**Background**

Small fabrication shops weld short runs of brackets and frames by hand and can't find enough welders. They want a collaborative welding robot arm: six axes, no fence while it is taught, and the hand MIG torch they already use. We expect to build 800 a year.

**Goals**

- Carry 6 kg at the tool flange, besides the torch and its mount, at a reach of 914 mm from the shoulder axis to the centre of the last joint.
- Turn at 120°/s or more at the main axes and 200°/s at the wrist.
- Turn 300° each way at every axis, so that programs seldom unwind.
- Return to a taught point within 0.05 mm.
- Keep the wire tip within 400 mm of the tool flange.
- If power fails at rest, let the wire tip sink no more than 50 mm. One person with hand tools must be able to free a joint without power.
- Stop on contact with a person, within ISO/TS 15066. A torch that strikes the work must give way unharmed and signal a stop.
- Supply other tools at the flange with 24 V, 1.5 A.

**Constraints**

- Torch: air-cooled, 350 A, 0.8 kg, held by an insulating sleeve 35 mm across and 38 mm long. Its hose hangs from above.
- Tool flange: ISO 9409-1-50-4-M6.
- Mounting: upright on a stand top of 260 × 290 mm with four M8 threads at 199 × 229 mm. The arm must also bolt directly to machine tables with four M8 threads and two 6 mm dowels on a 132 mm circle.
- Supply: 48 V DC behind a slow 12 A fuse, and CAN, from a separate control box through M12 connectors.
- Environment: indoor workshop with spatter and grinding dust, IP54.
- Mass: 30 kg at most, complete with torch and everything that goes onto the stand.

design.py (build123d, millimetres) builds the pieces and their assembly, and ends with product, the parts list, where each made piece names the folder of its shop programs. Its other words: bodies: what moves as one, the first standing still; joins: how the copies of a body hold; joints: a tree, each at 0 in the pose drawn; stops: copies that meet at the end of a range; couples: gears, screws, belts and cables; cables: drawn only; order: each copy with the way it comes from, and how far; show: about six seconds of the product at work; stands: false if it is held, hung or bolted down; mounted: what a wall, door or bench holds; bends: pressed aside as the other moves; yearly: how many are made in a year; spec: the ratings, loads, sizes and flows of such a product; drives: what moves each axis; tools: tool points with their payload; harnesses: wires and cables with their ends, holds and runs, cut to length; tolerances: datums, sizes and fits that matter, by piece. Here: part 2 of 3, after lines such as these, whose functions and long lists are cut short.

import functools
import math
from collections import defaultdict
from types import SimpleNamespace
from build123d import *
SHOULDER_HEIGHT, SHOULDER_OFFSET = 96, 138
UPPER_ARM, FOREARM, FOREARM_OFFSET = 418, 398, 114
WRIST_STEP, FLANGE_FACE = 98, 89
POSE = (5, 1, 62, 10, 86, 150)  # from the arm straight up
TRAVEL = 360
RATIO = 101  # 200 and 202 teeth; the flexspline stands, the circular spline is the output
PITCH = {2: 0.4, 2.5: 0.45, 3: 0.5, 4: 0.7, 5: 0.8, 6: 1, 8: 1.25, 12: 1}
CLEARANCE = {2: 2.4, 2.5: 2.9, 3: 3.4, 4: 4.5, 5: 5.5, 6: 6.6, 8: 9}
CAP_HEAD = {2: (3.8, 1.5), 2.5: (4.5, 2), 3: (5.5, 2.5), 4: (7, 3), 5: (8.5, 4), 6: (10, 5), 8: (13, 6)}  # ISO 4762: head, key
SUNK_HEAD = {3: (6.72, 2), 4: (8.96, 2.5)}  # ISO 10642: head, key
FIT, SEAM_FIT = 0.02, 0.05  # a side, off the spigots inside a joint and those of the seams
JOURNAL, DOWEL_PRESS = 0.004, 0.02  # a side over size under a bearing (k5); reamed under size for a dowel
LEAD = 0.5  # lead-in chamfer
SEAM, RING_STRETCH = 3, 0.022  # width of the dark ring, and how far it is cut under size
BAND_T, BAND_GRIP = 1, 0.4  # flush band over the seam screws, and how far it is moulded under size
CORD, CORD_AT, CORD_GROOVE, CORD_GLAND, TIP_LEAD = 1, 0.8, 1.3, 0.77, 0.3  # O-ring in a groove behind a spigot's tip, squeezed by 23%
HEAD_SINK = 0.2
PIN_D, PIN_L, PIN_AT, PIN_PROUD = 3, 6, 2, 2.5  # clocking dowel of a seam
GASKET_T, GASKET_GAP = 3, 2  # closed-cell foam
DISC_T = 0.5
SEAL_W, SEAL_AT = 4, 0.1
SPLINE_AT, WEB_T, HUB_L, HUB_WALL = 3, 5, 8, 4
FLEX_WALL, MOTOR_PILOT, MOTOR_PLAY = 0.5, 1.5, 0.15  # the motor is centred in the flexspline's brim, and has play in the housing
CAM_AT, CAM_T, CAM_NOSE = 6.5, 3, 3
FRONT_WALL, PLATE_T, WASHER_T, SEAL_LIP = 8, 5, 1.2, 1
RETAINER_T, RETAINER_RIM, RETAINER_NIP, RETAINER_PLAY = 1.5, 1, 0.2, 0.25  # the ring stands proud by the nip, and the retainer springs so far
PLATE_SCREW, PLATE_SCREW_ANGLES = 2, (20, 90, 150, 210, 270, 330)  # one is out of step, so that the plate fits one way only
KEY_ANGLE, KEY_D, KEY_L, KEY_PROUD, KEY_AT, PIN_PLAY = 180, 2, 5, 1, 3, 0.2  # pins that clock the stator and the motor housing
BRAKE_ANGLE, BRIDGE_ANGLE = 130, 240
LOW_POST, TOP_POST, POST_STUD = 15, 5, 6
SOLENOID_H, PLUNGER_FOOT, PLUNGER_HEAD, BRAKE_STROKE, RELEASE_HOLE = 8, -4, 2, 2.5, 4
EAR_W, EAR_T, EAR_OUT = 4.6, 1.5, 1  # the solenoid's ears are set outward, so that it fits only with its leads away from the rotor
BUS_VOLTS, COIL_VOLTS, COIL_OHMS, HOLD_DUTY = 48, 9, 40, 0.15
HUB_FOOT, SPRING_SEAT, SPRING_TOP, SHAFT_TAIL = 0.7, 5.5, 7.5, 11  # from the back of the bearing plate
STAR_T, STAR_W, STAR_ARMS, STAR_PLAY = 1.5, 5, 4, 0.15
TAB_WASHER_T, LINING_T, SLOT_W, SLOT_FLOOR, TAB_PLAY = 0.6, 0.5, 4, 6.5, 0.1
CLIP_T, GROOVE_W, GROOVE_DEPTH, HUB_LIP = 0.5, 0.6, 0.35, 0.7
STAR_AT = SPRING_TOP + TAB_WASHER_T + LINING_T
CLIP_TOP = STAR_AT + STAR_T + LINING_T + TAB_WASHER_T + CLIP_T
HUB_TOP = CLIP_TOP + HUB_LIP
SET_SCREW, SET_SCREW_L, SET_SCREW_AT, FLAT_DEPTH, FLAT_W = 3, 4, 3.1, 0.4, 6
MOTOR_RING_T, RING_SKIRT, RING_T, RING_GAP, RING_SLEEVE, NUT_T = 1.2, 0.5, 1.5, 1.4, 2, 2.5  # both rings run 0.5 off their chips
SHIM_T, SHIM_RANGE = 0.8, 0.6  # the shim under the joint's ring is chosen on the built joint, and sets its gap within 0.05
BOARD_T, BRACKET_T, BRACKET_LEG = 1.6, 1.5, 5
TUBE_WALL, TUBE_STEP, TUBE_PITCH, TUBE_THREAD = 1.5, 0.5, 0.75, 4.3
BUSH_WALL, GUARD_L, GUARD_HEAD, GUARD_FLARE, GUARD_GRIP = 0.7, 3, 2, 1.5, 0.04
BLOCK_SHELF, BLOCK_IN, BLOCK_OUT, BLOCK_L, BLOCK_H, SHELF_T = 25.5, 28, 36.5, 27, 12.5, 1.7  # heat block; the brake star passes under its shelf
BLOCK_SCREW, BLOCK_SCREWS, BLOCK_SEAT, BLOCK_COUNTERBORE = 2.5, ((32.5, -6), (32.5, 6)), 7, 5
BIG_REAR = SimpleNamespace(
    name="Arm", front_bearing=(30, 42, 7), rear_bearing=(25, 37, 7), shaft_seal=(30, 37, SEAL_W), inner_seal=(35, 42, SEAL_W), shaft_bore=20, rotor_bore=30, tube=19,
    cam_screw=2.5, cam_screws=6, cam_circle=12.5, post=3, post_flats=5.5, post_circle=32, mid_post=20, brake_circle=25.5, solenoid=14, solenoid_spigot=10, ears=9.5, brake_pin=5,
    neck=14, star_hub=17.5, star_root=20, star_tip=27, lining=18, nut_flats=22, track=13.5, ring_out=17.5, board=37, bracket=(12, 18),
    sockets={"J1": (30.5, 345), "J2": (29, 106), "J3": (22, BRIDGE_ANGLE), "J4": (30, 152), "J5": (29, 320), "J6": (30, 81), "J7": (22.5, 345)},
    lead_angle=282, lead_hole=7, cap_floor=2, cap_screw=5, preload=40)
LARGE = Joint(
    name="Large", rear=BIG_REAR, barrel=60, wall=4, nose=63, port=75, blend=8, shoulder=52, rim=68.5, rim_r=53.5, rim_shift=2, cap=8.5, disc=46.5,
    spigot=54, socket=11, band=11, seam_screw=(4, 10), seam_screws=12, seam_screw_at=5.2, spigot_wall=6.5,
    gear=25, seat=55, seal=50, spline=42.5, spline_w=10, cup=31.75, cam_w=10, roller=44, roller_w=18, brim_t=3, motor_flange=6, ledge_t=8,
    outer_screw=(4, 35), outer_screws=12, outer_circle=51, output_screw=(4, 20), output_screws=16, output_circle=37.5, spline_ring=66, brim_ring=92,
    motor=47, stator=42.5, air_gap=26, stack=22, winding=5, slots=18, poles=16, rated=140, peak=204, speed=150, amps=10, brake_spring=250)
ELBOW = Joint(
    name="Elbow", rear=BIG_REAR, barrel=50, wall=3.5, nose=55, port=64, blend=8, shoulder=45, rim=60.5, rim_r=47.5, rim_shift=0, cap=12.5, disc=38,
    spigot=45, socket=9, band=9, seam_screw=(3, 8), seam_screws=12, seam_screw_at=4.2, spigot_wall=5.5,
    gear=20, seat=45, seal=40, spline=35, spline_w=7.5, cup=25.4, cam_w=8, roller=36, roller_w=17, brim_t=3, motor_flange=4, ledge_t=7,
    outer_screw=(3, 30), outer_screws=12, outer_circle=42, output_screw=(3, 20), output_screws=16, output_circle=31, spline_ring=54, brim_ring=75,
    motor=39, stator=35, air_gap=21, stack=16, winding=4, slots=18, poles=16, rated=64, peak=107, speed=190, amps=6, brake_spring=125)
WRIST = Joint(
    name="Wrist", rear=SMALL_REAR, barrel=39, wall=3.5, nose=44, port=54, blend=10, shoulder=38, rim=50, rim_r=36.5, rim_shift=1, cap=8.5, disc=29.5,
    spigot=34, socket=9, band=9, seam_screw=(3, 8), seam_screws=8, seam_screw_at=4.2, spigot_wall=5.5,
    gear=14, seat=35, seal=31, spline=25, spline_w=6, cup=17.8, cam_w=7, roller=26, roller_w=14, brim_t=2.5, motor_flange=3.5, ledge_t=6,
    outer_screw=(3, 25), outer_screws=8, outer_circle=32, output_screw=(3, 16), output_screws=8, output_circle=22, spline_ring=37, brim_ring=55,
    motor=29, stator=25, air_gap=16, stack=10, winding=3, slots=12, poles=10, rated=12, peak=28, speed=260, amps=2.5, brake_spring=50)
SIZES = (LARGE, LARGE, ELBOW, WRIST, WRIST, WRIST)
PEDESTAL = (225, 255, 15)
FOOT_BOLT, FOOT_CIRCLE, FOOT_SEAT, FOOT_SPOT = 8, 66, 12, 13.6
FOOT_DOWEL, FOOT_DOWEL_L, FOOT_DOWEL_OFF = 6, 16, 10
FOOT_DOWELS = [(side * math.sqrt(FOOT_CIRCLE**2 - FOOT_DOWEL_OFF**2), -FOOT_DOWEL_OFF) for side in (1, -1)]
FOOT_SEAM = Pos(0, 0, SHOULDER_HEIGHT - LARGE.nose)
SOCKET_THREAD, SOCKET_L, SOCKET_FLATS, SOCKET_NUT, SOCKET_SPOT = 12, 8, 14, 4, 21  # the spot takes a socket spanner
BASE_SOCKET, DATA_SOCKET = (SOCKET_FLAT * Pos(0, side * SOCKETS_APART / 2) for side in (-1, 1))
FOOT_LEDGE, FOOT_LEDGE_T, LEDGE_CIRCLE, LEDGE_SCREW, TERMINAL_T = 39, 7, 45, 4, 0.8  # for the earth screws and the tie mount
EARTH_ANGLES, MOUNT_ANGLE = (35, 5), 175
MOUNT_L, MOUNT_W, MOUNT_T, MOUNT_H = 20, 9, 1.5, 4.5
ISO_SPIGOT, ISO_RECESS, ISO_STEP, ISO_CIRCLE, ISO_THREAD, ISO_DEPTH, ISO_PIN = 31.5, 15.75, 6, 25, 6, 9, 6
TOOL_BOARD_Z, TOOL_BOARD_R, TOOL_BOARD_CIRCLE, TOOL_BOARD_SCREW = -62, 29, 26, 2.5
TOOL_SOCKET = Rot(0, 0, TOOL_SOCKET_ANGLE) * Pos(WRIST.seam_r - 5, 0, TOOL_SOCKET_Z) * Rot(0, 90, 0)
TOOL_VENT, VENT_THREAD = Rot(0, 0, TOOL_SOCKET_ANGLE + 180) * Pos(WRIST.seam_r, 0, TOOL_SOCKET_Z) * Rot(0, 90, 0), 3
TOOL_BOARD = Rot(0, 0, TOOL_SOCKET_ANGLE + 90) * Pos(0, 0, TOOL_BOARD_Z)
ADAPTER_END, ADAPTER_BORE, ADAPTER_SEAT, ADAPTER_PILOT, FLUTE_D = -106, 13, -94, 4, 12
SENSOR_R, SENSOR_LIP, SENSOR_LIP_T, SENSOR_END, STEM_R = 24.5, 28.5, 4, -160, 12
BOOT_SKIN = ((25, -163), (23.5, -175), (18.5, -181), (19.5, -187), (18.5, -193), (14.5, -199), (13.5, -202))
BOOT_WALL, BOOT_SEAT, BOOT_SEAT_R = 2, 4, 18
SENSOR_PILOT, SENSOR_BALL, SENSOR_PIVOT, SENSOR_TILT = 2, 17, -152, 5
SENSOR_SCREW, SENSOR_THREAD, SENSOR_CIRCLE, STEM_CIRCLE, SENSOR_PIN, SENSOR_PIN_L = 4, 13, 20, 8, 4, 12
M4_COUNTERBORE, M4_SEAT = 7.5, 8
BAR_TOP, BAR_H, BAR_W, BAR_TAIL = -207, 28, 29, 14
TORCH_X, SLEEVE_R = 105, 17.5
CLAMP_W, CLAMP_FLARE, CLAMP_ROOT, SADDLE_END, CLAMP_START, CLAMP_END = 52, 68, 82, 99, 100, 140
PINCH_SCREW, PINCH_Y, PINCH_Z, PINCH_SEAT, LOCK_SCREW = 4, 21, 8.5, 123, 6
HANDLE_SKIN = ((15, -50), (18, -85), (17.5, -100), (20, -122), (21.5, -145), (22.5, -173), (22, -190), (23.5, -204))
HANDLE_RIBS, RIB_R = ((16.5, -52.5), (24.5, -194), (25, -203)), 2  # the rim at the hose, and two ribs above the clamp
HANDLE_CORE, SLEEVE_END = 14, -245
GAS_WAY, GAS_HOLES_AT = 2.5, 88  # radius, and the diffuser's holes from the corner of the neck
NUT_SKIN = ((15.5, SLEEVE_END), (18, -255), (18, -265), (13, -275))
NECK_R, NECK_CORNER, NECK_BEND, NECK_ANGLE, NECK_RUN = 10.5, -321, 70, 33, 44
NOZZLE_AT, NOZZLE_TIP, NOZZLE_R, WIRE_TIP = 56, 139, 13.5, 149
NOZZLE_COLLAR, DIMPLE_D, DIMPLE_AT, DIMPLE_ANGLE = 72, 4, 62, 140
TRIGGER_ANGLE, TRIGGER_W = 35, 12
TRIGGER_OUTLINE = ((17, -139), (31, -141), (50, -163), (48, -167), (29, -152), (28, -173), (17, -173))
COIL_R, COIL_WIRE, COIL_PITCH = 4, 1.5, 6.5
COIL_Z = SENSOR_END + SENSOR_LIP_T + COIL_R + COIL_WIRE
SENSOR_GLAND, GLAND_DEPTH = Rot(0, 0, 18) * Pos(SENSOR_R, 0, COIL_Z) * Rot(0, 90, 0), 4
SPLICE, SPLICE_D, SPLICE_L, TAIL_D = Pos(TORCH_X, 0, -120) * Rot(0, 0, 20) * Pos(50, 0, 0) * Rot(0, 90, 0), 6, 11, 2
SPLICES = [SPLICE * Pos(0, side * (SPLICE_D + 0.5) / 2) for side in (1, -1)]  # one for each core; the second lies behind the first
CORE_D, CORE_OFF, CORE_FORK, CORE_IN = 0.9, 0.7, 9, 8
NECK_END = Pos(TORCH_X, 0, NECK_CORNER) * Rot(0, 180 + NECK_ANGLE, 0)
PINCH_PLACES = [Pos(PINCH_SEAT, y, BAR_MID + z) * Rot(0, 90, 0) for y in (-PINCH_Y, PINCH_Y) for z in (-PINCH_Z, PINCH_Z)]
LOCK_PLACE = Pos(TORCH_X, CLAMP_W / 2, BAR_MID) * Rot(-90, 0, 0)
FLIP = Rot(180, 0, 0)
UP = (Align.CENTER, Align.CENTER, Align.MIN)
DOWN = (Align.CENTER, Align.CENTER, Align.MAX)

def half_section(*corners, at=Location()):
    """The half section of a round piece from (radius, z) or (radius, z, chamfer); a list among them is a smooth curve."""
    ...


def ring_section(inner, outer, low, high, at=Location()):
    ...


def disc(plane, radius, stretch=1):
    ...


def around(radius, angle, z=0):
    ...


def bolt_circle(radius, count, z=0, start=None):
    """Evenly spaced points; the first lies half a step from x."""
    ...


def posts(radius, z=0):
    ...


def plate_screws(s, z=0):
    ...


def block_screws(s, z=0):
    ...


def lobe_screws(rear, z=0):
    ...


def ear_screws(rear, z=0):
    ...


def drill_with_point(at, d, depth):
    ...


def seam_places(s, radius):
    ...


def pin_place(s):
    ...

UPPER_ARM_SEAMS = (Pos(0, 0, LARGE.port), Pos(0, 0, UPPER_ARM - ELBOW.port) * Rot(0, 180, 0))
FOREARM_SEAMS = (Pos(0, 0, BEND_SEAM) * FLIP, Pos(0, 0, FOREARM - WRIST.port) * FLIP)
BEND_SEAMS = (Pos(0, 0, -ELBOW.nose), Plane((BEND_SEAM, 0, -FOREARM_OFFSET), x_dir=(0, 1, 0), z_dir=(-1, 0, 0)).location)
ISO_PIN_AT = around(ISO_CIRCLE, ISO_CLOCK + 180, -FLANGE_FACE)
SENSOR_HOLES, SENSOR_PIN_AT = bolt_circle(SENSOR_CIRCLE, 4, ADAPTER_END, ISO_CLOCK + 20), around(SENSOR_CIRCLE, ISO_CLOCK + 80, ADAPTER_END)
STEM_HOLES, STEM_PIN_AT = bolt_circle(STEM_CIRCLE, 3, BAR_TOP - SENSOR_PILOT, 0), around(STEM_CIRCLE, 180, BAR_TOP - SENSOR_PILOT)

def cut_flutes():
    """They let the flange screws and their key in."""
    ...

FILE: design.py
# The collision sensor is a bought unit; its spring, its three-point seat and its switch stay undrawn
def make_sensor_case():
    top, lip, end, pilot = ADAPTER_END + SENSOR_PILOT, SENSOR_END + SENSOR_LIP_T, SENSOR_END - BOOT_SEAT, ADAPTER_BORE - FIT
    with BuildPart() as case:
        revolve(half_section((0, top), (pilot, top, LEAD), (pilot, ADAPTER_END), (SENSOR_R, ADAPTER_END), (SENSOR_R, lip), (SENSOR_LIP, lip), (SENSOR_LIP, SENSOR_END, LEAD),
                             (BOOT_SEAT_R, SENSOR_END), (BOOT_SEAT_R, end, LEAD), (STEM_R + 2.5, end), (STEM_R + 1, SENSOR_PIVOT), (0, SENSOR_PIVOT)))
        with Locations((0, 0, SENSOR_PIVOT)):
            Sphere(SENSOR_BALL + 0.03, mode=Mode.SUBTRACT)
        cut_flutes()
        with Locations(SENSOR_HOLES):
            Hole(SENSOR_SCREW / 2, SENSOR_THREAD)
        with Locations(SENSOR_PIN_AT):
            Hole(SENSOR_PIN / 2 + FIT, SENSOR_PIN_L / 2 + 1)
        with Locations(SENSOR_GLAND):
            Hole(TAIL_D / 2 + FIT, GLAND_DEPTH)
    return case.part


def make_sensor_stem():
    with BuildPart() as stem:
        revolve(half_section((0, SENSOR_PIVOT), (STEM_R - FIT, SENSOR_PIVOT), (STEM_R - FIT, BAR_TOP - SENSOR_PILOT, LEAD), (0, BAR_TOP - SENSOR_PILOT)))
        with Locations((0, 0, SENSOR_PIVOT)):
            Sphere(SENSOR_BALL)
        with Locations(STEM_HOLES):
            Hole(SENSOR_SCREW / 2, SENSOR_THREAD)
        with Locations(STEM_PIN_AT):
            Hole(SENSOR_PIN / 2 + FIT, SENSOR_PIN_L / 2 + 1)
    return stem.part


def make_sensor_boot():
    (top_r, top), *folds, (_, cuff), (_, end) = BOOT_SKIN
    seat = SENSOR_END - BOOT_SEAT
    inside = [(BOOT_SEAT_R - BAND_GRIP, SENSOR_END), (BOOT_SEAT_R - BAND_GRIP, seat), (top_r - BOOT_WALL, seat), *((r - BOOT_WALL, z + 0.5) for r, z in folds), (STEM_R - FIT, cuff), (STEM_R - FIT, end)]
    with BuildPart() as boot:
        revolve(half_section((top_r, SENSOR_END), *BOOT_SKIN, *reversed(inside)))
        fillet([e for e in boot.edges().filter_by(GeomType.CIRCLE) if cuff + 1 < e.center().Z < top - 2], 4)
    return boot.part


def make_torch_bar():
    with BuildPart() as bar:
        with BuildSketch(Plane.XY.offset(BAR_TOP)):
            half = [(-BAR_TAIL, BAR_W / 2), (CLAMP_FLARE, BAR_W / 2), (CLAMP_ROOT, CLAMP_W / 2), (SADDLE_END, CLAMP_W / 2)]
            outline = Polygon(*[(x, -y) for x, y in half], *reversed(half), align=None)
            fillet(outline.vertices().filter_by_position(Axis.X, CLAMP_FLARE, CLAMP_ROOT), 12)
            with Locations((TORCH_X, 0)):
                Circle(SLEEVE_R, mode=Mode.SUBTRACT)
        extrude(amount=-BAR_H)
        with Locations((0, 0, BAR_TOP)):
            Hole(STEM_R, SENSOR_PILOT)
        with Locations([Pos(x, y, BAR_TOP - BAR_H) * FLIP for x, y, _ in STEM_HOLES]):
            CounterBoreHole(CLEARANCE[SENSOR_SCREW] / 2, M4_COUNTERBORE / 2, M4_SEAT)
        with Locations(STEM_PIN_AT):
            Hole((SENSOR_PIN - DOWEL_PRESS) / 2, SENSOR_PIN_L / 2)
        with Locations(PINCH_PLACES):
            Hole(PINCH_SCREW / 2, PINCH_SEAT - SADDLE_END + 2 * PINCH_SCREW)
    return bar.part


def make_torch_clamp():
    with BuildPart() as clamp:
        with BuildSketch(Plane.XY.offset(BAR_TOP)):
            with Locations(((CLAMP_START + CLAMP_END) / 2, 0)):
                block = Rectangle(CLAMP_END - CLAMP_START, CLAMP_W)
            fillet(block.vertices().group_by(Axis.X)[-1], 2)
            with Locations((TORCH_X - 10, 0)):
                SlotCenterToCenter(20, 2 * SLEEVE_R, mode=Mode.SUBTRACT)
        extrude(amount=-BAR_H)
        with Locations(PINCH_PLACES):
            Hole(CLEARANCE[PINCH_SCREW] / 2)
            Cylinder(M4_COUNTERBORE / 2, CLAMP_END - PINCH_SEAT, align=UP, mode=Mode.SUBTRACT)
        with Locations(LOCK_PLACE):
            Hole(LOCK_SCREW / 2, CLAMP_W / 2)
    return clamp.part


# ================================================================ the bought torch
TORCH = Pos(TORCH_X, 0, 0)


@functools.cache
def make_torch_handle():
    body = half_section((GAS_WAY, HANDLE_SKIN[0][1]), list(HANDLE_SKIN), (HANDLE_SKIN[-1][0] - 1, BAR_TOP), (HANDLE_CORE, BAR_TOP), (HANDLE_CORE, SLEEVE_END),
                        list(NUT_SKIN), (GAS_WAY, NUT_SKIN[-1][1]), at=TORCH)
    ribs = [disc(Plane(Pos(TORCH_X + crest - RIB_R, 0, z) * Plane.XZ.location), RIB_R) for crest, z in HANDLE_RIBS]
    with BuildPart() as handle:
        revolve(body + ribs, TORCH.z_axis)
    return handle.part


def make_torch_sleeve():
    with BuildPart() as sleeve:
        revolve(ring_section(HANDLE_CORE, SLEEVE_R, SLEEVE_END, BAR_TOP, TORCH), TORCH.z_axis)
        with Locations(LOCK_PLACE):
            Hole(LOCK_SCREW / 2 + 0.2, CLAMP_W / 2)
    return sleeve.part


def make_torch_trigger():
    with BuildPart() as trigger:
        with BuildSketch(Plane(TORCH * Rot(90, TRIGGER_ANGLE, 0))):
            fillet(Polygon(*reversed(TRIGGER_OUTLINE), align=None).vertices(), 1.5)
        extrude(amount=TRIGGER_W / 2, both=True)
        add(make_torch_handle(), mode=Mode.SUBTRACT)
    return trigger.part


def make_torch_neck():
    start = (TORCH_X, 0, NUT_SKIN[-1][1])
    with BuildPart() as neck:
        with BuildLine() as path:
            FilletPolyline(start, NECK_END.position, (NECK_END * Pos(0, 0, NECK_RUN)).position, radius=NECK_BEND)
        with BuildSketch(Plane(start)):
            Circle(NECK_R)
            Circle(GAS_WAY, mode=Mode.SUBTRACT)
        sweep(path=path.line)
        revolve(half_section((GAS_WAY + 1, NECK_RUN), (NOZZLE_R - 0.5, NECK_RUN, 1), (NOZZLE_R - 0.5, NOZZLE_AT), (GAS_WAY + 1, NOZZLE_AT), at=NECK_END), NECK_END.z_axis)
    return neck.part


def make_gas_nozzle():
    with BuildPart() as nozzle:
        revolve(half_section((8, NOZZLE_AT), (NOZZLE_R, NOZZLE_AT, LEAD), [(NOZZLE_R, NOZZLE_TIP - 40), (NOZZLE_R - 1, NOZZLE_TIP - 15), (NOZZLE_R - 3.5, NOZZLE_TIP)],
                             (8, NOZZLE_TIP), (11, NOZZLE_TIP - 25), (11, NOZZLE_AT + 20), (8, NOZZLE_AT + 20)))
        revolve(ring_section(NOZZLE_R - 0.3, NOZZLE_R + 1, NOZZLE_COLLAR, NOZZLE_COLLAR + 0.5), mode=Mode.SUBTRACT)
        drill_with_point(Rot(0, 0, DIMPLE_ANGLE) * Pos(NOZZLE_R, 0, DIMPLE_AT) * Rot(0, 90, 0), DIMPLE_D, 2)
    return nozzle.part


def make_contact_tip():
    with BuildPart() as tip:
        revolve(half_section((0, GAS_HOLES_AT + 3), (GAS_WAY, GAS_HOLES_AT + 3), (GAS_WAY, NOZZLE_AT), (8, NOZZLE_AT), (8, NOZZLE_TIP - 40, 2), (4, NOZZLE_TIP - 40),
                             (4, NOZZLE_TIP - 2, 2), (0.6, NOZZLE_TIP - 2), (0.6, WIRE_TIP), (0, WIRE_TIP)))
        with Locations([Pos(0, 0, GAS_HOLES_AT) * turn for turn in (Rot(90, 0, 0), Rot(0, 90, 0))]):
            Hole(GAS_WAY / 2)
    return tip.part


def make_coiled_lead():
    """The sensor's lead: wound round the handle, stretched across, and wound round the sensor, which it enters."""
    thick = COIL_R + COIL_WIRE
    round_handle = [Vector(around(r + thick, angle, z)) + TORCH.position for r, angle, z in
                    ((18.5, 55, -108), (19, 100, -111), (20, 150, -114), (19, 200, -108), (19, 260, -104), (19, 320, -106), (20, 10, -111),
                     (22, 25, -124), (22.5, -15, -131), (22.5, -70, -134), (22.5, -130, -138))]
    round_sensor = [Vector(around(SENSOR_R + thick - 0.1, angle, COIL_Z)) for angle in range(50, 366, 15)]
    with BuildLine() as way:
        Spline(*round_handle, (72, 0, -141), (45, 14, -147), *round_sensor)
    line = way.edges()[0]
    count = round(line.length / COIL_PITCH) * 6
    points = []
    for k in range(count + 1):
        along = line % (k / count)
        side = along.cross(Vector(0, 0, 1)).normalized()
        points.append(line @ (k / count) + (side * math.cos(k * math.pi / 3) + along.cross(side) * math.sin(k * math.pi / 3)) * COIL_R)
    with BuildPart() as lead:
        with BuildLine() as coil:
            Spline(*points)
        sweep(disc(Plane(points[0], z_dir=coil.edges()[0] % 0), COIL_WIRE), Wire([coil.edges()[0].trim(k * 6 / count, (k + 1) * 6 / count) for k in range(count // 6)]), is_frenet=True)
        root, fork, outward = min(points, key=lambda p: (p - SPLICE.position).length), SPLICE * Pos(0, 0, -CORE_FORK), SPLICE.z_axis.direction
        tails = [(points[-1], coil.edges()[0] % 1, SENSOR_GLAND * FLIP, GLAND_DEPTH, TAIL_D), (root, outward, fork, 1, TAIL_D)]
        cores = [((fork * Pos(0, side * TAIL_D / 4, 0.5)).position, outward, cap * Pos(CORE_OFF, 0), CORE_IN, CORE_D) for side, cap in zip((1, -1), SPLICES)]
        for start, heading, mouth, depth, across in tails + cores:
            with BuildLine() as tail:
                Spline(start, mouth.position, tangents=(heading, mouth.z_axis.direction))
                Line(mouth.position, (mouth * Pos(0, 0, depth)).position)
            sweep(disc(Plane(start, z_dir=heading), across / 2), tail.wire())
    return lead.part


def make_splice_cap():
    """As crimped on one core of the coiled lead and one sensor wire."""
    with BuildPart() as cap:
        revolve(half_section((0, 0), (SPLICE_D / 3, 0), (SPLICE_D / 2, SPLICE_L / 3), (SPLICE_D / 2, SPLICE_L, 1), (0, SPLICE_L)))
        with Locations((CORE_OFF, 0), (-CORE_OFF, 0)):
            Hole(CORE_D / 2, CORE_IN)
    return cap.part


# ================================================================ bought parts of a joint
def face_groove(bore, low):
    """For an O-ring of that bore in a mounting face of the reducer, between the grease and the bolt holes"""
    return ring_section(bore / 2, bore / 2 + CORD_GROOVE, low, low + CORD_GLAND)


def make_flexspline(s):
    inner, mouth, diaphragm = s.cup - FLEX_WALL, s.spline_z + 0.5, s.brim_z + FLEX_WALL
    with BuildPart() as spline:
        revolve(half_section((inner, mouth), (s.cup, mouth), (s.cup, s.brim_z), (s.seat - FIT, s.brim_z), (s.seat - FIT, s.motor_z), (s.roller, s.motor_z, 0.3), (s.roller, diaphragm), (inner, diaphragm)))
        revolve(face_groove(s.brim_ring, s.motor_z - CORD_GLAND), mode=Mode.SUBTRACT)
        with Locations(bolt_circle(s.outer_circle, s.outer_screws)):
            Hole(CLEARANCE[s.outer_screw[0]] / 2)
    return spline.part


def make_circular_spline(s):
    with BuildPart() as spline:
        revolve(half_section((s.cup + 0.1, s.spline_z), (s.spline - FIT, s.spline_z, LEAD), (s.spline - FIT, s.inner_z), (s.cup + 0.1, s.inner_z)))
        revolve(face_groove(s.spline_ring, s.spline_z), mode=Mode.SUBTRACT)
        with Locations(bolt_circle(s.output_circle, s.output_screws)):
            Hole(CLEARANCE[s.output_screw[0]] / 2)
    return spline.part


def make_wave_generator(s):
    """Its ground nose runs in the inner seal, which shuts the grease off from the rotor's bore and the brake."""
    outside, shaft, front, bore = s.cup - FLEX_WALL - 0.05, s.rear.front_bearing[0] / 2, s.spline_z + 1, s.rear.shaft_bore / 2
    nose, tip, mouth = s.rear.inner_seal[0] / 2, s.spline_z - CAM_NOSE, s.rear.cam_circle + CAP_HEAD[s.rear.cam_screw][0] / 2 + 0.2
    with BuildPart() as cam:
        revolve(half_section((bore, s.shaft_z - CAM_T), (mouth, s.shaft_z - CAM_T), (mouth, tip), (nose, tip, LEAD), (nose, front), (outside, front, LEAD), (outside, front + s.cam_w, LEAD),
                             (shaft + 0.01, front + s.cam_w, 0.3), (shaft + 0.01, s.shaft_z), (bore, s.shaft_z)))
        with Locations(bolt_circle(s.rear.cam_circle, s.rear.cam_screws, s.shaft_z)):
            Hole(CLEARANCE[s.rear.cam_screw] / 2)
    return cam.part


def raceway(s, play):
    """The parting of the crossed roller bearing's rings; the rollers are drawn as a ridge on the inner one."""
    middle = s.outer_z + s.roller_w / 2
    return [(s.roller + play, middle - 3), (s.roller + play + 3, middle), (s.roller + play, middle + 3)]


def make_roller_outer_ring(s):
    with BuildPart() as ring:
        revolve(half_section((s.roller + FIT, s.outer_z), *raceway(s, FIT), (s.roller + FIT, s.brim_z), (s.seat - FIT, s.brim_z, LEAD), (s.seat - FIT, s.outer_z)))
        with Locations(bolt_circle(s.outer_circle, s.outer_screws)):
            Hole(CLEARANCE[s.outer_screw[0]] / 2)
    return ring.part


def make_roller_inner_ring(s):
    back = s.inner_z + s.roller_w
    with BuildPart() as ring:
        revolve(half_section((s.roller, s.inner_z), *raceway(s, 0), (s.roller, back), (s.cup + 1, back), (s.cup + 1, s.inner_z)))
        with Locations(bolt_circle(s.output_circle, s.output_screws, s.inner_z)):
            Hole(s.output_screw[0] / 2, 10)
    return ring.part


def make_stator(s):
    inner, outer = s.air_gap + 0.3, s.stator - 2.5
    with BuildPart() as stator:
        revolve(ring_section(inner, s.stator - FIT, s.stack_z, s.stack_z + s.stack))
        with BuildSketch(Plane.XY.offset(s.stack_z - s.winding)):
            with PolarLocations((inner + 1 + outer) / 2, s.slots):
                Rectangle(outer - inner - 1, 5.8 * inner / s.slots)
        extrude(amount=s.stack + 2 * s.winding)
        with Locations((0, 0, s.stack_z)), PolarLocations(inner, s.slots, 180 / s.slots):
            Box(2, 0.8, s.stack, align=UP, mode=Mode.SUBTRACT)
        with Locations(Rot(0, 0, KEY_ANGLE) * Pos(s.stator, 0, s.stack_z)):
            Box(2 * (KEY_PROUD + PIN_PLAY), KEY_D + PIN_PLAY, s.stack, align=UP, mode=Mode.SUBTRACT)
    return stator.part


def make_magnet_rotor(s):
    with BuildPart() as rotor:
        revolve(ring_section(s.rear.rotor_bore / 2, s.air_gap - 0.3, s.stack_z, s.stack_z + s.stack))
        with Locations((0, 0, s.stack_z)), PolarLocations(s.air_gap, s.poles):
            Box(4.6, 1, s.stack, align=UP, mode=Mode.SUBTRACT)
    return rotor.part


def make_bearing_ring(size, outer):
    bore, outside, width = size
    parting = bore / 2 + 0.16 * (outside - bore)
    race = [(parting, 0), (parting, width / 2 - 1), (parting + 1, width / 2), (parting, width / 2 + 1), (parting, width)]  # the balls, as a ridge
    with BuildPart() as ring:
        if outer:
            revolve(half_section(*[(r + 0.01, z) for r, z in race], (outside / 2, width, 0.3), (outside / 2, 0, 0.3)))
        else:
            revolve(half_section(*race, (bore / 2, width, 0.3), (bore / 2, 0, 0.3)))
    return ring.part


def make_lip_seal(size):
    lip, outside, width = size[0] / 2, size[1] / 2, size[2]
    with BuildPart() as seal:
        revolve(half_section((lip + 0.6, 0), (outside, 0, 0.3), (outside, width, 0.3), (outside - 1, width), (outside - 1, 1.2), (lip + 1.3, 1.2), (lip + 0.9, width - 0.8),
                             (lip, width - 0.8), (lip, width - 1.6)))
    return seal.part


def make_wave_washer(rear):
    outside = rear.front_bearing[1] / 2 - 0.3
    with BuildPart() as washer:
        revolve(ring_section(outside - 2, outside, 0, WASHER_T))
    return washer.part


def make_solenoid(rear):
    """Its spigot stands in the bearing plate and two screws hold its ears; it guides the pin up to the star."""
    spigot, foot, guide, chamber = rear.solenoid_spigot / 2 - FIT, 2 - rear.solenoid_spigot, rear.brake_pin / 2 + 0.03, PLUNGER_FOOT + PLUNGER_HEAD + BRAKE_STROKE
    with BuildPart() as solenoid:
        with BuildSketch():
            with Locations((EAR_OUT, 0)):
                SlotCenterToCenter(2 * rear.ears, EAR_W, rotation=90)
            with Locations((EAR_OUT, rear.ears), (EAR_OUT, -rear.ears)):
                Circle(CLEARANCE[PLATE_SCREW] / 2, mode=Mode.SUBTRACT)
            Circle(rear.solenoid / 2 - 1, mode=Mode.SUBTRACT)
        extrude(amount=EAR_T)
        revolve(half_section((0, foot), (spigot, foot, LEAD), (spigot, 0), (rear.solenoid / 2, 0), (rear.solenoid / 2, SOLENOID_H), (guide, SOLENOID_H),
                             (guide, chamber), (guide + 0.8, chamber), (guide + 0.8, PLUNGER_FOOT), (0, PLUNGER_FOOT)))
    return solenoid.part


def make_brake_pin(rear):
    """The solenoid's hardened plunger, pulled back against its spring."""
    shank, head = rear.brake_pin / 2, PLUNGER_FOOT + PLUNGER_HEAD
    with BuildPart() as pin:
        revolve(half_section((0, PLUNGER_FOOT), (shank + 0.75, PLUNGER_FOOT), (shank + 0.75, head), (shank, head), (shank, SOLENOID_H, 0.3), (0, SOLENOID_H)))
    return pin.part


def make_motor_encoder(rear):
    bore = rear.shaft_bore / 2 + 0.3
    with BuildPart() as ring:
        revolve(half_section((bore, 0), (rear.neck, 0), (rear.neck, -RING_SKIRT), (rear.ring_out, -RING_SKIRT), (rear.ring_out, MOTOR_RING_T), (bore, MOTOR_RING_T)))
    return ring.part


def make_joint_encoder(rear):
    """Its carrier's sleeve centres it on the plain part of the tube's neck, whatever the shim."""
    bore, sleeve = rear.tube / 2 - TUBE_STEP + FIT, rear.tube / 2 + TUBE_STEP
    with BuildPart() as ring:
        revolve(half_section((bore, -RING_SLEEVE), (sleeve, -RING_SLEEVE), (sleeve, 0), (rear.ring_out, 0), (rear.ring_out, RING_T), (bore, RING_T)))
    return ring.part


def make_encoder_shim(rear):
    with BuildPart() as shim:
        revolve(ring_section(rear.tube / 2 - TUBE_STEP + FIT, rear.tube / 2 + TUBE_STEP, 0, SHIM_T))
    return shim.part


def make_encoder_nut(rear):
    with BuildPart() as nut:
        extrude(key_socket(rear.nut_flats, RING_T), NUT_T)
        Hole(rear.tube / 2 - TUBE_STEP)
    return nut.part


def make_brake_spring(rear):
    """The room that its waves take as fitted"""
    with BuildPart() as spring:
        revolve(ring_section(rear.neck + 0.2, rear.star_hub - 0.2, SPRING_SEAT, SPRING_TOP))
    return spring.part


def make_brake_lining(rear):
    with BuildPart() as lining:
        revolve(ring_section(rear.neck + TAB_PLAY, rear.lining, 0, LINING_T))
    return lining.part


def make_gap_pad():
    with BuildPart() as pad:
        with Locations(((BLOCK_SHELF + BLOCK_OUT) / 2, 0, BLOCK_H)):
            Box(BLOCK_OUT - BLOCK_SHELF, BLOCK_L, LOW_POST - BLOCK_H, align=UP)
    return pad.part


def make_spiral_ring(shaft):
    with BuildPart() as clip:
        revolve(ring_section(shaft / 2 - GROOVE_DEPTH, shaft / 2 + 1.3, 0, CLIP_T), revolution_arc=345)
    return clip.part


def make_cable_guard(rear):
    """The wires slide on its flared mouth as the tube turns round them."""
    hole = rear.tube / 2 - TUBE_WALL
    bore, tight, rim = hole - BUSH_WALL, hole + GUARD_GRIP, rear.tube / 2 - TUBE_STEP
    with BuildPart() as guard:
        revolve(half_section((bore, -GUARD_L, 0.3), (tight, -GUARD_L, 0.3), (tight, 0), (rim, 0), (rim, GUARD_HEAD), (bore, GUARD_HEAD)))
        fillet(guard.edges().group_by(Axis.Z)[-1].sort_by(SortBy.RADIUS)[0], GUARD_FLARE)
    return guard.part


def make_lead_grommet(rear):
    bore, tight, length = rear.lead_hole / 2 - BUSH_WALL, rear.lead_hole / 2 + 0.1, rear.rear_bearing[2] + 2
    with BuildPart() as grommet:
        revolve(half_section((bore, -length), (tight, -length), (tight, 0), (tight + 0.9, 0), (tight + 0.9, 1.2), (bore, 1.2, 0.8)))
    return grommet.part


# ================================================================ standard parts
def make_pillar(rear, length):
    with BuildPart() as pillar:
        with BuildSketch():
            RegularPolygon(rear.post_flats / 2, 6, major_radius=False)
        extrude(amount=length)
        Cylinder(rear.post / 2, POST_STUD, align=DOWN)
        with Locations((0, 0, length)):
            Hole(rear.post / 2, min(POST_STUD, length - 0.8))
    return pillar.part


def key_socket(flats, z):
    with BuildSketch(Plane.XY.offset(z)) as sketch:
        RegularPolygon(flats / 2, 6, major_radius=False)
    return sketch.sketch


def make_cap_screw(size, length):
    head, key = CAP_HEAD[size]
    with BuildPart() as screw:
        revolve(half_section((0, -length), (size / 2, -length), (size / 2, 0), (head / 2, 0), (head / 2, size, size / 10), (0, size)))
        extrude(key_socket(key, size), -0.55 * size, mode=Mode.SUBTRACT)
    return screw.part


def make_sunk_screw(size, length):
    head, key = SUNK_HEAD[size]
    with BuildPart() as screw:
        revolve(half_section((0, -length), (size / 2, -length), (size / 2, (size - head) / 2), (head / 2, 0), (0, 0)))
        extrude(key_socket(key, 0), -0.44 * size, mode=Mode.SUBTRACT)
    return screw.part


def make_set_screw(size, length):
    with BuildPart() as screw:
        revolve(half_section((0, -length), (size / 2, -length, 0.35), (size / 2, 0), (0, 0)))
        extrude(key_socket(size / 2, 0), -0.4 * size, mode=Mode.SUBTRACT)
    return screw.part

def make_dowel(size, length):
    with BuildPart() as dowel:
        revolve(half_section((0, 0), (size / 2, 0, size / 10), (size / 2, length, size / 10), (0, length)))
    return dowel.part


def make_o_ring(s):
    with BuildPart() as ring:
        Torus(s.land - CORD / 2, CORD / 2)
    return ring.part


def make_face_o_ring(bore):
    with BuildPart() as ring:
        Torus((bore + CORD) / 2, CORD / 2)
    return ring.part


def make_washer():
    with BuildPart() as washer:  # ISO 7093, M6
        revolve(ring_section(3.2, 9, 0, 1.6))
    return washer.part


def make_panel_socket(height):
    with BuildPart() as socket:  # M12, IEC 61076-2
        revolve(ring_section(0, SOCKET_THREAD / 2, -SOCKET_L, height))
        extrude(key_socket(SOCKET_FLATS, 0), SOCKET_NUT)
        revolve(ring_section(4, 5.2, 1, height), mode=Mode.SUBTRACT)
    return socket.part


def make_tie_mount():
    """A screw tab, and behind it a bridge under which the ties pass."""
    with BuildPart() as mount:
        Box(MOUNT_W, MOUNT_W, MOUNT_T, align=UP)
        with Locations((0, -MOUNT_L / 2)):
            Box(MOUNT_W, MOUNT_L - MOUNT_W, MOUNT_H, align=UP)
            Box(MOUNT_W, MOUNT_L - MOUNT_W - 2 * MOUNT_T, MOUNT_H - MOUNT_T, align=UP, mode=Mode.SUBTRACT)
        Hole(CLEARANCE[LEDGE_SCREW] / 2)
    return mount.part


# ================================================================ the chain of frames
GROUND = Rot(0, 0, -POSE[0])
MOUNT = GROUND * Pos(0, 0, PEDESTAL[2])
NEXT_WRIST = Pos(0, 0, -WRIST_STEP) * Rot(0, -90, 0) * FLIP
J1 = MOUNT * Pos(0, 0, SHOULDER_HEIGHT) * Rot(0, 0, POSE[0] - 90)
J2 = J1 * Pos(SHOULDER_OFFSET, 0, 0) * Rot(0, 90, 0) * Rot(0, 0, 180 + POSE[1])
J3 = J2 * Pos(UPPER_ARM, 0, 0) * Rot(0, 0, 180)
BEND = J3 * Rot(0, 0, 180 + POSE[2])
J4 = BEND * Pos(FOREARM, 0, -FOREARM_OFFSET) * Rot(0, 180, 0)
J5 = J4 * Rot(0, 0, POSE[3]) * NEXT_WRIST
J6 = J5 * Rot(0, 0, POSE[4]) * NEXT_WRIST
TOOL = J6 * Rot(0, 0, POSE[5])
ALONG_X = Plane.YZ.location
UPPER_LINK, FORE_LINK = J2 * ALONG_X, BEND * Pos(0, 0, -FOREARM_OFFSET) * ALONG_X
FRAMES = (J1, J2, J3, J4, J5, J6)
OUTPUT_SEAMS = (MOUNT * FOOT_SEAM, J1 * LARGE.port_seam, BEND * BEND_SEAMS[0], J5 * WRIST.port_seam, J6 * WRIST.port_seam, TOOL * Pos(0, 0, -WRIST.nose))
AXES = ("base", "shoulder", "elbow", "wrist 1", "wrist 2", "wrist 3")
LINKS = ("foot", "shoulder link", "upper arm", "forearm", "wrist link 1", "wrist link 2", "tool")
HOUSED_IN = (1, 2, 2, 3, 4, 5)  # the first two housings turn with the next link, about their own outputs

# ================================================================ parts list, copies and order of assembly
pieces, places, bodies = {}, defaultdict(list), defaultdict(list, {link: [] for link in LINKS})
joins, joints, stops, couples, drives, order, units = [], [], [], [], [], [], []
X, Y, Z = Vector(1, 0, 0), Vector(0, 1, 0), Vector(0, 0, 1)
WHITE, CASTING, WROUGHT, SHEET = "#eceeef paint", "aluminium A356", "aluminium 6061-T6", "aluminium 5052-H32"


def point(frame, *where):
    return [round(v, 4) for v in (frame * Pos(*where or (0, 0, 0))).position]


def way(frame, direction=Z):
    return [round(v, 7) for v in (frame * Pos(direction)).position - frame.position]


def made(name, material, finish, folder=None, **more):
    pieces[name] = {"folder": (folder or name).lower().replace(" ", "_"), "material": material, "finish": finish, **more}
    return name


def bought(name, what, **more):
    pieces[name] = {"bought": what, **more}
    return name


def thread(size, start, length, male=False, pitch=None):
    return {"male": male, "d": size, "pitch": pitch or PITCH[size], "from": list(start), "to": [start[0], start[1], start[2] + length]}


def place(name, at, body):
    places[name].append(at)
    bodies[body].append(f"{name}-{len(places[name])}")
    return bodies[body][-1]


def put(steps, what, frame, direction=Z, travel=40):
    steps.append({"put": what if isinstance(what, list) else [what], "from": way(frame, direction), "travel": travel})
    return what


def group(name):
    order.append({"group": name, "steps": []})
    return order[-1]["steps"]


def screws(size, length, spots, body):
    name = bought(f"Cap screw M{size}x{length}, thread lock", f"ISO4762 M{size}x{length}", finish="zinc steel")
    return [place(name, spot, body) for spot in spots]


def pillars(s, level, length, z, frame, body):
    rear = s.rear
    name = bought(f"{rear.name} {level} pillar", f"hexagon standoff M{rear.post}x{length}, male-female, with locking patch", material="brass C360", finish="brass",
                  threads=[thread(rear.post, (0, 0, 0), -POST_STUD, True), thread(rear.post, (0, 0, length), -min(POST_STUD, length - 0.8))])
    return [place(name, frame * Pos(p), body) for p in posts(rear.post_circle, z)]


def ball_bearing(size, at, turning, standing):
    number, grams = {15: (6802, 7), 20: (6804, 18), 25: (6805, 22), 30: (6806, 26)}[size[0]]
    what = f"BEARING {number}" if number != 6806 else "deep groove ball bearing 6806-2Z, 30x42x7"
    return [place(bought(f"Bearing {number} {ring} ring", what, material="bearing steel 100Cr6", finish="steel", grams=round(grams * share, 1)), at, body)
            for ring, body, share in (("inner", turning, 0.3), ("outer", standing, 0.7))]


def lip_seal(name, size, at, body):
    return place(bought(name, "rotary shaft seal {}x{}x{} NBR".format(*size), material="rubber NBR", finish="black rubber"), at, body)


def spiral_ring(name, shaft, at, body):
    return place(bought(name, f"single-turn spiral retaining ring for a shaft of {shaft}", flexible=True, material="spring steel", finish="steel"), at, body)


def output_seal(s):
    return 2 * s.seal, 2 * s.seat, SEAL_W


def dress_spigot(steps, s, seam, spigot, body, name=None):
    """The seam ring goes on first, then the dowel and the O-ring."""
    ring = put(steps, place(name or made(f"{s.name} seam ring", "rubber NBR", "#55595c rubber"), seam, body), seam, -Z, 20)
    at = seam * pin_place(s)
    dowel = put(steps, place(bought("Seam dowel", f"ISO2338 {PIN_D}x{PIN_L}"), at * Pos(0, 0, PIN_PROUD - PIN_L), body), at, Z, 15)
    cord = bought(f"{s.name} seam O-ring", f"ORING {2 * (s.land - CORD):g}x{CORD}")
    o_ring = put(steps, place(cord, seam * Pos(0, 0, CORD_AT + CORD_GROOVE / 2 - SEAM / 2 - s.socket), body), seam, -Z, 10)
    joins.extend([[dowel, spigot, "press"], [ring, spigot, "press"], [o_ring, spigot, "press"]])


def close_seam(steps, s, seam, body, band=None):
    size, length = s.seam_screw
    name = bought(f"Seam screw M{size}x{length}, thread lock", f"ISO10642 M{size}x{length}")
    for spot in seam_places(s, s.seam_r - BAND_T - HEAD_SINK):
        put(steps, place(name, seam * spot, body), seam * spot, Z, 14)
    steps.append({"put": [place(band or made(f"{s.name} seam band", "silicone", "#eceeef plastic"), seam, body)], "in_place": "opened"})


def build_joint(k):
    """One joint, built aside: rotor, motor unit and output member go into the housing from its nose."""
    s, at, axis = SIZES[k], FRAMES[k], AXES[k]
    rear, size = s.rear, s.name
    case, output = LINKS[HOUSED_IN[k]], LINKS[2 * k + 1 - HOUSED_IN[k]]
    rotor, plunger, slip = f"{axis} rotor", f"{axis} brake", f"{axis} star"
    out, spin = OUTPUT_SEAMS[k] * Pos(0, 0, s.nose), at * Rot(0, 0, BRAKE_ANGLE)
    grams = dict(zip(("flex", "spline", "cam", "outer", "inner", "stator", "rotor"),
                     {25: (120, 170, 150, 380, 420, 600, 190), 20: (80, 95, 65, 260, 280, 310, 80), 14: (45, 42, 30, 160, 120, 110, 28)}[s.gear]))
    motor = f"frameless servo motor {2 * s.stator:g}x{s.stack}, 48 V, {s.amps} A"
    reducer = f"strain wave reducer, hat type, size {s.gear}, ratio 100, with its crossed roller bearing"
    # Over-excited from the bus, a hot coil pulls 1.2 N (wrist 0.7) across the stroke; the spring throws the pin 1 mm in 2.3 ms (wrist 1.9), before the star's next arm comes.
    brake = (f"flanged pull solenoid, {COIL_VOLTS} V 2 W, {COIL_OHMS} ohms, for pull-in pulses of {BUS_VOLTS} V, "
             f"with blocking pin of {rear.brake_pin}, stroke {BRAKE_STROKE}, sprung 0.35 N out and 0.85 N back")
    encoder = f"axial nonius encoder ring of {2 * rear.ring_out:g}, 32 and 31 pole pairs on a steel carrier"
    steel, spring_steel = dict(material="bearing steel 100Cr6", finish="steel"), dict(material="spring steel", finish="steel")

    steps = group(f"{axis} rear bearing unit")
    plate = put(steps, place(made(f"{size} bearing plate", WROUGHT, "aluminium"), at, case), at)
    back = put(steps, ball_bearing(rear.rear_bearing, at * Pos(0, 0, s.rear_bearing_z), rotor, case), at)
    put(steps, place(made(f"{rear.name} bearing retainer", **spring_steel), at * Pos(0, 0, s.retainer_z), case), at)
    put(steps, screws(PLATE_SCREW, 6, [at * Pos(p) for p in lobe_screws(rear, s.retainer_z + RETAINER_T)], case), at)

    steps = group(f"{axis} rotor unit")
    shaft = put(steps, place(made(f"{size} rotor shaft", "alloy steel 42CrMo4", "steel"), spin, rotor), at)
    magnets = put(steps, place(bought(f"{size} motor rotor", motor, material="steel", finish="nickel", grams=grams["rotor"]), spin, rotor), at, Z, 70)
    front = put(steps, ball_bearing(rear.front_bearing, at * Pos(0, 0, s.front_bearing_z), rotor, case), at, -Z, 50)
    put(steps, f"@{axis} rear bearing unit", at)  # pressed on by its inner ring
    put(steps, spiral_ring(f"{rear.name} bearing clip", rear.rear_bearing[0], spin * Pos(0, 0, s.retainer_z), rotor), at)

    # Between its linings (friction 0.35) the star slips at 2.8, 1.4 and 0.36 N m: over twice the worst standing load, and under the reducer's momentary limit.
    steps, wheel = group(f"{axis} brake wheel"), spin * Pos(0, 0, s.plate_z)
    tab_washer = made(f"{rear.name} brake tab washer", **spring_steel)
    lining = bought(f"{rear.name} brake lining", f"dry friction washer {2 * rear.neck}x{2 * rear.lining:g}x{LINING_T}, resin-bonded", material="phenolic laminate", finish="#5b4636 plastic")
    hub = put(steps, place(made(f"{rear.name} brake hub", "alloy steel 42CrMo4", "steel"), wheel, rotor), at)
    put(steps, place(bought(f"{size} brake spring", f"nested wave spring for a shaft of {2 * rear.neck}, free height 4, {s.brake_spring} N as fitted", **spring_steel), wheel, rotor), at)
    lower = put(steps, place(tab_washer, wheel * Pos(0, 0, SPRING_TOP), rotor), at)
    grip = put(steps, place(lining, wheel * Pos(0, 0, STAR_AT - LINING_T), rotor), at)
    star = put(steps, place(made(f"{rear.name} brake star", **spring_steel), wheel * Pos(0, 0, STAR_AT), slip), at)
    upper_grip = put(steps, place(lining, wheel * Pos(0, 0, STAR_AT + STAR_T), rotor), at)
    upper = put(steps, place(tab_washer, wheel * Pos(0, 0, STAR_AT + STAR_T + LINING_T), rotor), at)
    joins.extend([[grip, lower, "glue"], [upper_grip, upper, "glue"]])  # bonded, so that the linings slide on the star only
    put(steps, spiral_ring(f"{rear.name} brake clip", 2 * rear.neck, wheel * Pos(0, 0, CLIP_TOP - CLIP_T), rotor), at)

    steps = group(f"{axis} motor unit")
    shell = put(steps, place(made(f"{size} motor housing", WROUGHT, "aluminium"), at, case), at)
    key = put(steps, place(bought("Stator pin", f"ISO2338 {KEY_D}x{KEY_L}"), at * s.stator_key * Pos(0, 0, s.stator - KEY_PROUD - s.motor), case), at * s.stator_key, Z, 15)
    dowel = put(steps, place(bought("Motor dowel", f"ISO2338 {PIN_D}x{PIN_L}"), at * Pos(around(s.outer_circle, KEY_ANGLE, s.ledge_z - PIN_L / 2)), case), at, -Z)
    stator = put(steps, place(bought(f"{size} motor stator", motor, material="steel", finish="copper", grams=grams["stator"]), at, case), at, Z, 60)
    shaft_seal = put(steps, lip_seal(f"{rear.name} shaft seal", rear.shaft_seal, at * Pos(0, 0, s.seal_z) * FLIP, case), at, -Z)
    washer = bought(f"{rear.name} wave washer", f"wave spring washer for a bearing of {rear.front_bearing[1]}, free height 2.5, {rear.preload} N as fitted", **spring_steel)
    put(steps, place(washer, at * Pos(0, 0, s.washer_z), case), at, Z, 60)
    put(steps, f"@{axis} rotor unit", at, Z, 90)
    put(steps, screws(PLATE_SCREW, 10, [at * Pos(p) for p in plate_screws(s, s.plate_z)], case), at)
    grommet = put(steps, place(bought(f"{rear.name} lead grommet", f"rubber sleeve grommet for a hole of {rear.lead_hole}", material="rubber NBR", finish="black rubber"),
                               at * Pos(around(s.lead_circle, rear.lead_angle, s.plate_z)), case), at)
    seat = spin * Pos(rear.brake_circle, 0, s.plate_z)
    solenoid, pin = put(steps, [place(bought(f"{rear.name} brake solenoid", brake, material="steel", finish="zinc steel"), seat, case),
                                place(bought(f"{rear.name} brake pin", brake, **steel), seat, plunger)], at)
    put(steps, screws(PLATE_SCREW, 6, [at * Pos(p) for p in ear_screws(rear, s.plate_z + EAR_T)], case), at)
    put(steps, f"@{axis} brake wheel", at)
    screw_top = spin * Pos(FLAT_DEPTH - rear.rear_bearing[0] / 2 - SET_SCREW_L, 0, s.plate_z + SET_SCREW_AT) * Rot(0, -90, 0)
    put(steps, place(bought("Set screw, thread lock", f"ISO4026 M{SET_SCREW}x{SET_SCREW_L}"), screw_top, rotor), screw_top)
    fast_ring = put(steps, place(bought(f"{rear.name} motor encoder ring", f"{encoder}, for a hub of {2 * rear.neck}", material="steel", finish="blackened steel"), wheel * Pos(0, 0, HUB_TOP), rotor), at)
    if rear is BIG_REAR:
        bridge = at * Rot(0, 0, BRIDGE_ANGLE) * Pos(0, 0, s.plate_z)
        block = put(steps, place(made("Heat block", WROUGHT, "aluminium"), bridge, case), at)
        put(steps, screws(BLOCK_SCREW, 12, [at * Pos(p) for p in block_screws(s, s.plate_z + BLOCK_SEAT)], case), at)
        pad = bought("Thermal pad", f"soft self-adhesive thermal gap pad, {LOW_POST - BLOCK_H:g} thick, 5 W/mK", material="silicone", finish="#7f93b5 rubber")
        joins.append([put(steps, place(pad, bridge, case), at), block, "glue"])
    put(steps, pillars(s, "lower", LOW_POST, s.plate_z, at, case), at)
    board = put(steps, place(made(f"{rear.name} drive board", "FR4", "green"), at * Pos(0, 0, s.board_z), case), at)
    put(steps, pillars(s, "middle", rear.mid_post, s.board_z + BOARD_T, at, case), at)

    steps, neck = group(f"{axis} output member"), round(rear.tube - 2 * TUBE_STEP)
    flange = put(steps, place(made(f"{size} output flange", "aluminium 7075-T6", "aluminium"), out, output), at)
    tube = put(steps, place(made(f"{size} centre tube", WROUGHT, "aluminium", threads=[thread(neck, (0, 0, s.tube_end), -TUBE_THREAD, True, TUBE_PITCH)]), out, output), at)
    inner_seal = put(steps, lip_seal(f"{rear.name} inner seal", rear.inner_seal, out * Pos(0, 0, s.recess_z), output), at, Z, 130)
    guard = bought(f"{rear.name} cable guard", f"acetal cable bush with flared mouth, for a bore of {rear.tube - 2 * TUBE_WALL:g}", material="acetal (POM)", finish="black plastic")
    guards = [put(steps, place(guard, out * Pos(0, 0, s.tube_z) * FLIP, output), at, -Z)]
    dress_spigot(steps, s, OUTPUT_SEAMS[k], flange, output)

    steps = group(f"{axis} reducer")
    race = bought(f"{size} crossed roller inner ring", reducer, grams=grams["inner"], **steel,
                  threads=[thread(s.output_screw[0], p, 10) for p in bolt_circle(s.output_circle, s.output_screws, s.inner_z)])
    flex, spline, *_ = put(steps, [place(bought(f"{size} flexspline", reducer, grams=grams["flex"], **steel), at, case),
                                   place(bought(f"{size} circular spline", reducer, grams=grams["spline"], **steel), out, output),
                                   place(bought(f"{size} crossed roller outer ring", reducer, grams=grams["outer"], **steel), at, case), place(race, out, output)], at)
    # Grease keeps the O-rings in the reducer's grooves until the faces close.
    put(steps, place(bought(f"{size} brim O-ring", f"ORING {s.brim_ring}x{CORD}"), at * Pos(0, 0, s.motor_z - CORD_GLAND / 2), case), at)

    steps = group(f"{axis} joint")
    housing = put(steps, place(made(f"{size} housing", CASTING, WHITE), at, case), at)
    put(steps, f"@{axis} motor unit", at, -Z, 140)
    put(steps, f"@{axis} reducer", at, -Z, 50)
    put(steps, screws(*s.outer_screw, [at * Pos(p) * FLIP for p in bolt_circle(s.outer_circle, s.outer_screws, s.outer_z)], case), at, -Z, 60)
    # The wave generator enters the flexspline at its open, toothed end.
    cam = put(steps, place(bought(f"{size} wave generator", reducer, grams=grams["cam"], **steel), spin, rotor), at, -Z)
    put(steps, screws(rear.cam_screw, 6, [spin * Pos(p) * FLIP for p in bolt_circle(rear.cam_circle, rear.cam_screws, s.shaft_z - CAM_T)], rotor), at, -Z)
    seal = put(steps, lip_seal(f"{size} output seal", output_seal(s), at * Pos(0, 0, s.nose_face + SEAL_AT), case), at, -Z)
    put(steps, place(bought(f"{size} spline O-ring", f"ORING {s.spline_ring}x{CORD}"), out * Pos(0, 0, s.spline_z + CORD_GLAND / 2), output), at, -Z)
    put(steps, f"@{axis} output member", at, -Z, 130)
    put(steps, screws(*s.output_screw, [out * Pos(p) * FLIP for p in bolt_circle(s.output_circle, s.output_screws, s.spline_z - WEB_T)], output), at, -Z)
    # A depth gauge from the chip's top to the tube's shoulder tells which shim to take.
    shim = bought(f"{rear.name} encoder shim", f"precision shim ring {neck}x{rear.tube + 2 * TUBE_STEP:g}, chosen from {SHIM_T - SHIM_RANGE:.1f} to {SHIM_T + SHIM_RANGE:.1f} in steps of 0.05",
                  material="stainless steel 304", finish="steel")
    put(steps, place(shim, out * Pos(0, 0, s.shim_z), output), at, Z, 60)
    put(steps, place(bought(f"{rear.name} joint encoder ring", f"{encoder}, for a shaft of {neck}", material="steel", finish="blackened steel"),
                     out * Pos(0, 0, s.ring_z), output), at, Z, 60)
    nut = bought(f"{rear.name} encoder nut, thread lock", f"thin panel nut M{neck}x{TUBE_PITCH}", material="brass C360", finish="nickel", threads=[thread(neck, (0, 0, RING_T), NUT_T, pitch=TUBE_PITCH)])
    put(steps, place(nut, out * Pos(0, 0, s.ring_z), output), at, Z, 60)
    guards.append(put(steps, place(guard, out * Pos(0, 0, s.tube_end), output), at, Z, 60))
    bracket = put(steps, place(made(f"{rear.name} cable bracket", SHEET, "#2b2d30 paint"), at * Pos(0, 0, s.bracket_z), case), at)
    tops = put(steps, pillars(s, "top", TOP_POST, s.bracket_z + BRACKET_T, at, case), at)

    joins.extend([[magnets, shaft, "glue"], [front[0], shaft, "press"], [back[0], shaft, "press"], [stator, shell, "glue"], [shaft_seal, shell, "press"], [grommet, plate, "press"],
                  [key, shell, "press"], [dowel, shell, "press"], [fast_ring, hub, "glue"], [tube, flange, "press"], [inner_seal, flange, "press"], [seal, housing, "press"], *([g, tube, "press"] for g in guards)])
    joints.extend([
        {"name": axis, "type": "hinge", "on": LINKS[k], "moves": LINKS[k + 1], "at": point(at), "axis": way(at), "range": [-TRAVEL - POSE[k], TRAVEL - POSE[k]]},
        {"name": rotor, "type": "hinge", "on": case, "moves": rotor, "at": point(at), "axis": way(at)},
        {"name": slip, "type": "hinge", "on": rotor, "moves": slip, "at": point(at), "axis": way(at), "holds_by": [grip, star]},
        # The coil holds the pin back, and the solenoid's own spring throws it out
        {"name": plunger, "type": "slide", "on": case, "moves": plunger, "at": point(seat), "axis": way(at), "range": [0, BRAKE_STROKE], "holds_by": [solenoid, pin]}])
    stops.extend({"joint": plunger, "at": end, "between": [pin, solenoid]} for end in (0, BRAKE_STROKE))
    ratio, driven = (RATIO, spline) if HOUSED_IN[k] == k else (-RATIO, flex)
    couples.append({"follows": rotor, "drive": axis, "ratio": ratio, "between": [cam, driven], "unit": True})
    drives.append({"joint": axis, "by": [stator, magnets], "rated": s.rated, "peak": s.peak, "speed": s.speed, "brake": True})
    units.append(SimpleNamespace(size=s, at=at, axis=axis, case=case, housing=housing, stator=stator, solenoid=solenoid, board=board, bracket=bracket, last=tops[-1]))


def close_joint(unit):
    s, at, body = unit.size, unit.at, unit.case
    put(order, place(made(f"{s.name} cap gasket", "foam", "#7d8184 rubber"), at * s.rim_plane.offset((GASKET_GAP - GASKET_T) / 2).location, body), at)
    cap = put(order, place(made(f"{s.name} cap", "PC-ABS", "#7d8184 plastic"), at, body), at)
    name = bought(f"{s.rear.name} cover screw, nylon patch", f"ISO4762 M{s.rear.post}x{s.rear.cap_screw}")
    put(order, [place(name, at * Pos(p), body) for p in posts(s.rear.post_circle, s.post_top + s.rear.cap_floor)], at)
    face = at * s.top_plane.offset(-DISC_T).location
    joins.append([put(order, place(made(f"{s.name} cap disc", "PC", "#eceeef plastic"), face, body), face), cap, "glue"])


for number in range(6):
    build_joint(number)

# Links, with their rings and dowels
bench = group("upper arm tube")
upper_arm = put(bench, place(made("Upper arm", CASTING, WHITE), UPPER_LINK, "upper arm"), UPPER_LINK)
dress_spigot(bench, LARGE, UPPER_LINK * UPPER_ARM_SEAMS[0], upper_arm, "upper arm")
dress_spigot(bench, ELBOW, UPPER_LINK * UPPER_ARM_SEAMS[1], upper_arm, "upper arm")
bench = group("bend")
dress_spigot(bench, WRIST, BEND * BEND_SEAMS[1], put(bench, place(made("Elbow bend", CASTING, WHITE), BEND, "forearm"), BEND), "forearm",
             made("Forearm seam ring", "rubber NBR", "#c4c7c9 rubber", folder="Wrist seam ring"))
bench = group("forearm tube")
dress_spigot(bench, WRIST, FORE_LINK * FOREARM_SEAMS[1], put(bench, place(made("Forearm", CASTING, WHITE), FORE_LINK, "forearm"), FORE_LINK), "forearm")

# Tool flange
PANEL = dict(material="brass C360", finish="nickel", grams=12, threads=[thread(SOCKET_THREAD, (0, 0, 0), -SOCKET_L, True)])
bench = group("flange unit")
put(bench, place(made("Tool flange", WROUGHT, "aluminium"), TOOL, "tool"), TOOL)
put(bench, place(bought("Tool socket", "M12 panel socket, 12 pins, 30 V 1.5 A, with leads", **PANEL), TOOL * TOOL_SOCKET, "tool"), TOOL * TOOL_SOCKET)
put(bench, place(bought("Vent plug", "membrane vent plug M3, thread lock", material="stainless steel 304", finish="blackened steel", threads=[thread(VENT_THREAD, (0, 0, 0), -4, True)]),
                 TOOL * TOOL_VENT * Pos(0, 0, -1), "tool"), TOOL * TOOL_VENT)
put(bench, place(made("Tool board", "FR4", "green"), TOOL * TOOL_BOARD, "tool"), TOOL)
tool_board_screws = put(bench, screws(TOOL_BOARD_SCREW, 6, [TOOL * TOOL_BOARD * Pos(p) for p in posts(TOOL_BOARD_CIRCLE, BOARD_T)], "tool"), TOOL)

# Upper arm and base joint go onto the shoulder joint on the bench, where a straight driver reaches both seams all round.
bench = group("shoulder unit")
put(bench, "@shoulder joint", J2)
for section, seam_at, side, link in (("@upper arm tube", J2 * LARGE.port_seam, 1, "upper arm"), ("@base joint", OUTPUT_SEAMS[1], -1, "shoulder link")):
    put(bench, section, seam_at, Z * side)
    close_seam(bench, LARGE, seam_at, link)

# The arm, from the plate upward
put(order, place(made("Pedestal plate", "mild steel S235", "#3a4048 paint"), GROUND, "foot"), GROUND)
for foot_dowel in put(order, [place(bought("Foot dowel", f"ISO2338 {FOOT_DOWEL}x{FOOT_DOWEL_L}"), MOUNT * Pos(*p, -FOOT_DOWEL_L / 2), "foot") for p in FOOT_DOWELS], MOUNT):
    joins.append([foot_dowel, "Pedestal plate-1", "press"])
put(order, place(made("Foot", CASTING, WHITE), MOUNT, "foot"), MOUNT)
put(order, place(bought("Base socket", "M12 power panel socket, L-coded, 4 pins and earth, 63 V 16 A, with leads", **PANEL), MOUNT * BASE_SOCKET, "foot"), MOUNT * BASE_SOCKET)
put(order, place(bought("Data socket", "M12 panel socket for CAN (CiA 303-1), A-coded, 5 pins, screened, with twisted leads", **PANEL), MOUNT * DATA_SOCKET, "foot"), MOUNT * DATA_SOCKET)
earth_screws = put(order, [place(bought("Earth screw", f"ISO4762 M{LEDGE_SCREW}x6", finish="zinc steel"), MOUNT * Pos(around(LEDGE_CIRCLE, angle, FOOT_LEDGE_T + TERMINAL_T)), "foot")
                           for angle in EARTH_ANGLES], MOUNT)
TIE_MOUNT = MOUNT * Rot(0, 0, MOUNT_ANGLE) * Pos(LEDGE_CIRCLE, 0, FOOT_LEDGE_T)
tie_mount = put(order, place(bought("Tie mount", "screw-on cable tie mount", material="PA6", finish="black plastic"), TIE_MOUNT, "foot"), MOUNT)
mount_screws = put(order, screws(LEDGE_SCREW, 8, [TIE_MOUNT * Pos(0, 0, MOUNT_T)], "foot"), MOUNT)
put(order, screws(FOOT_BOLT, 25, [MOUNT * Pos(p) for p in bolt_circle(FOOT_CIRCLE, 4, FOOT_SEAT)], "foot"), MOUNT)
for section, seam_size, seam_at, side, link in (
        ("@shoulder unit", LARGE, OUTPUT_SEAMS[0], 1, "foot"),
        ("@elbow joint", ELBOW, J3 * ELBOW.port_seam, -1, "upper arm"),
        ("@bend", ELBOW, OUTPUT_SEAMS[2], -1, "forearm"),
        ("@forearm tube", WRIST, BEND * BEND_SEAMS[1], -1, "forearm"),
        ("@wrist 1 joint", WRIST, J4 * WRIST.port_seam, -1, "forearm"),
        ("@wrist 2 joint", WRIST, OUTPUT_SEAMS[3], -1, "wrist link 1"),
        ("@wrist 3 joint", WRIST, OUTPUT_SEAMS[4], -1, "wrist link 2")):
    put(order, section, seam_at, Z * side)
    close_seam(order, seam_size, seam_at, link)
put(order, "@flange unit", TOOL, -Z)
close_seam(order, WRIST, OUTPUT_SEAMS[5], "tool", made("Flange seam band", "silicone", "#c9ccd1 plastic", folder="Wrist seam band"))  # silver silicone
for joint_unit in units:
    close_joint(joint_unit)

# Torch mount and torch. Each face of the mount has a pilot and a dowel; its M4 screws are tightened to 3 N m, its M6 to 8.
SENSOR = "torch collision sensor, self-resetting, gives way at 10 N m, break contact 24 V, with boot and coiled lead"
mount_dowel = bought("Mount dowel", f"ISO2338 {SENSOR_PIN}x{SENSOR_PIN_L}")
bench = group("adapter and sensor")
adapter = put(bench, place(made("Adapter", WROUGHT, "aluminium"), TOOL, "tool"), TOOL)
joins.append([put(bench, place(bought("Adapter dowel", f"ISO2338 {ISO_PIN}x12"), TOOL * Pos(ISO_PIN_AT) * Pos(0, 0, -6), "tool"), TOOL), adapter, "press"])
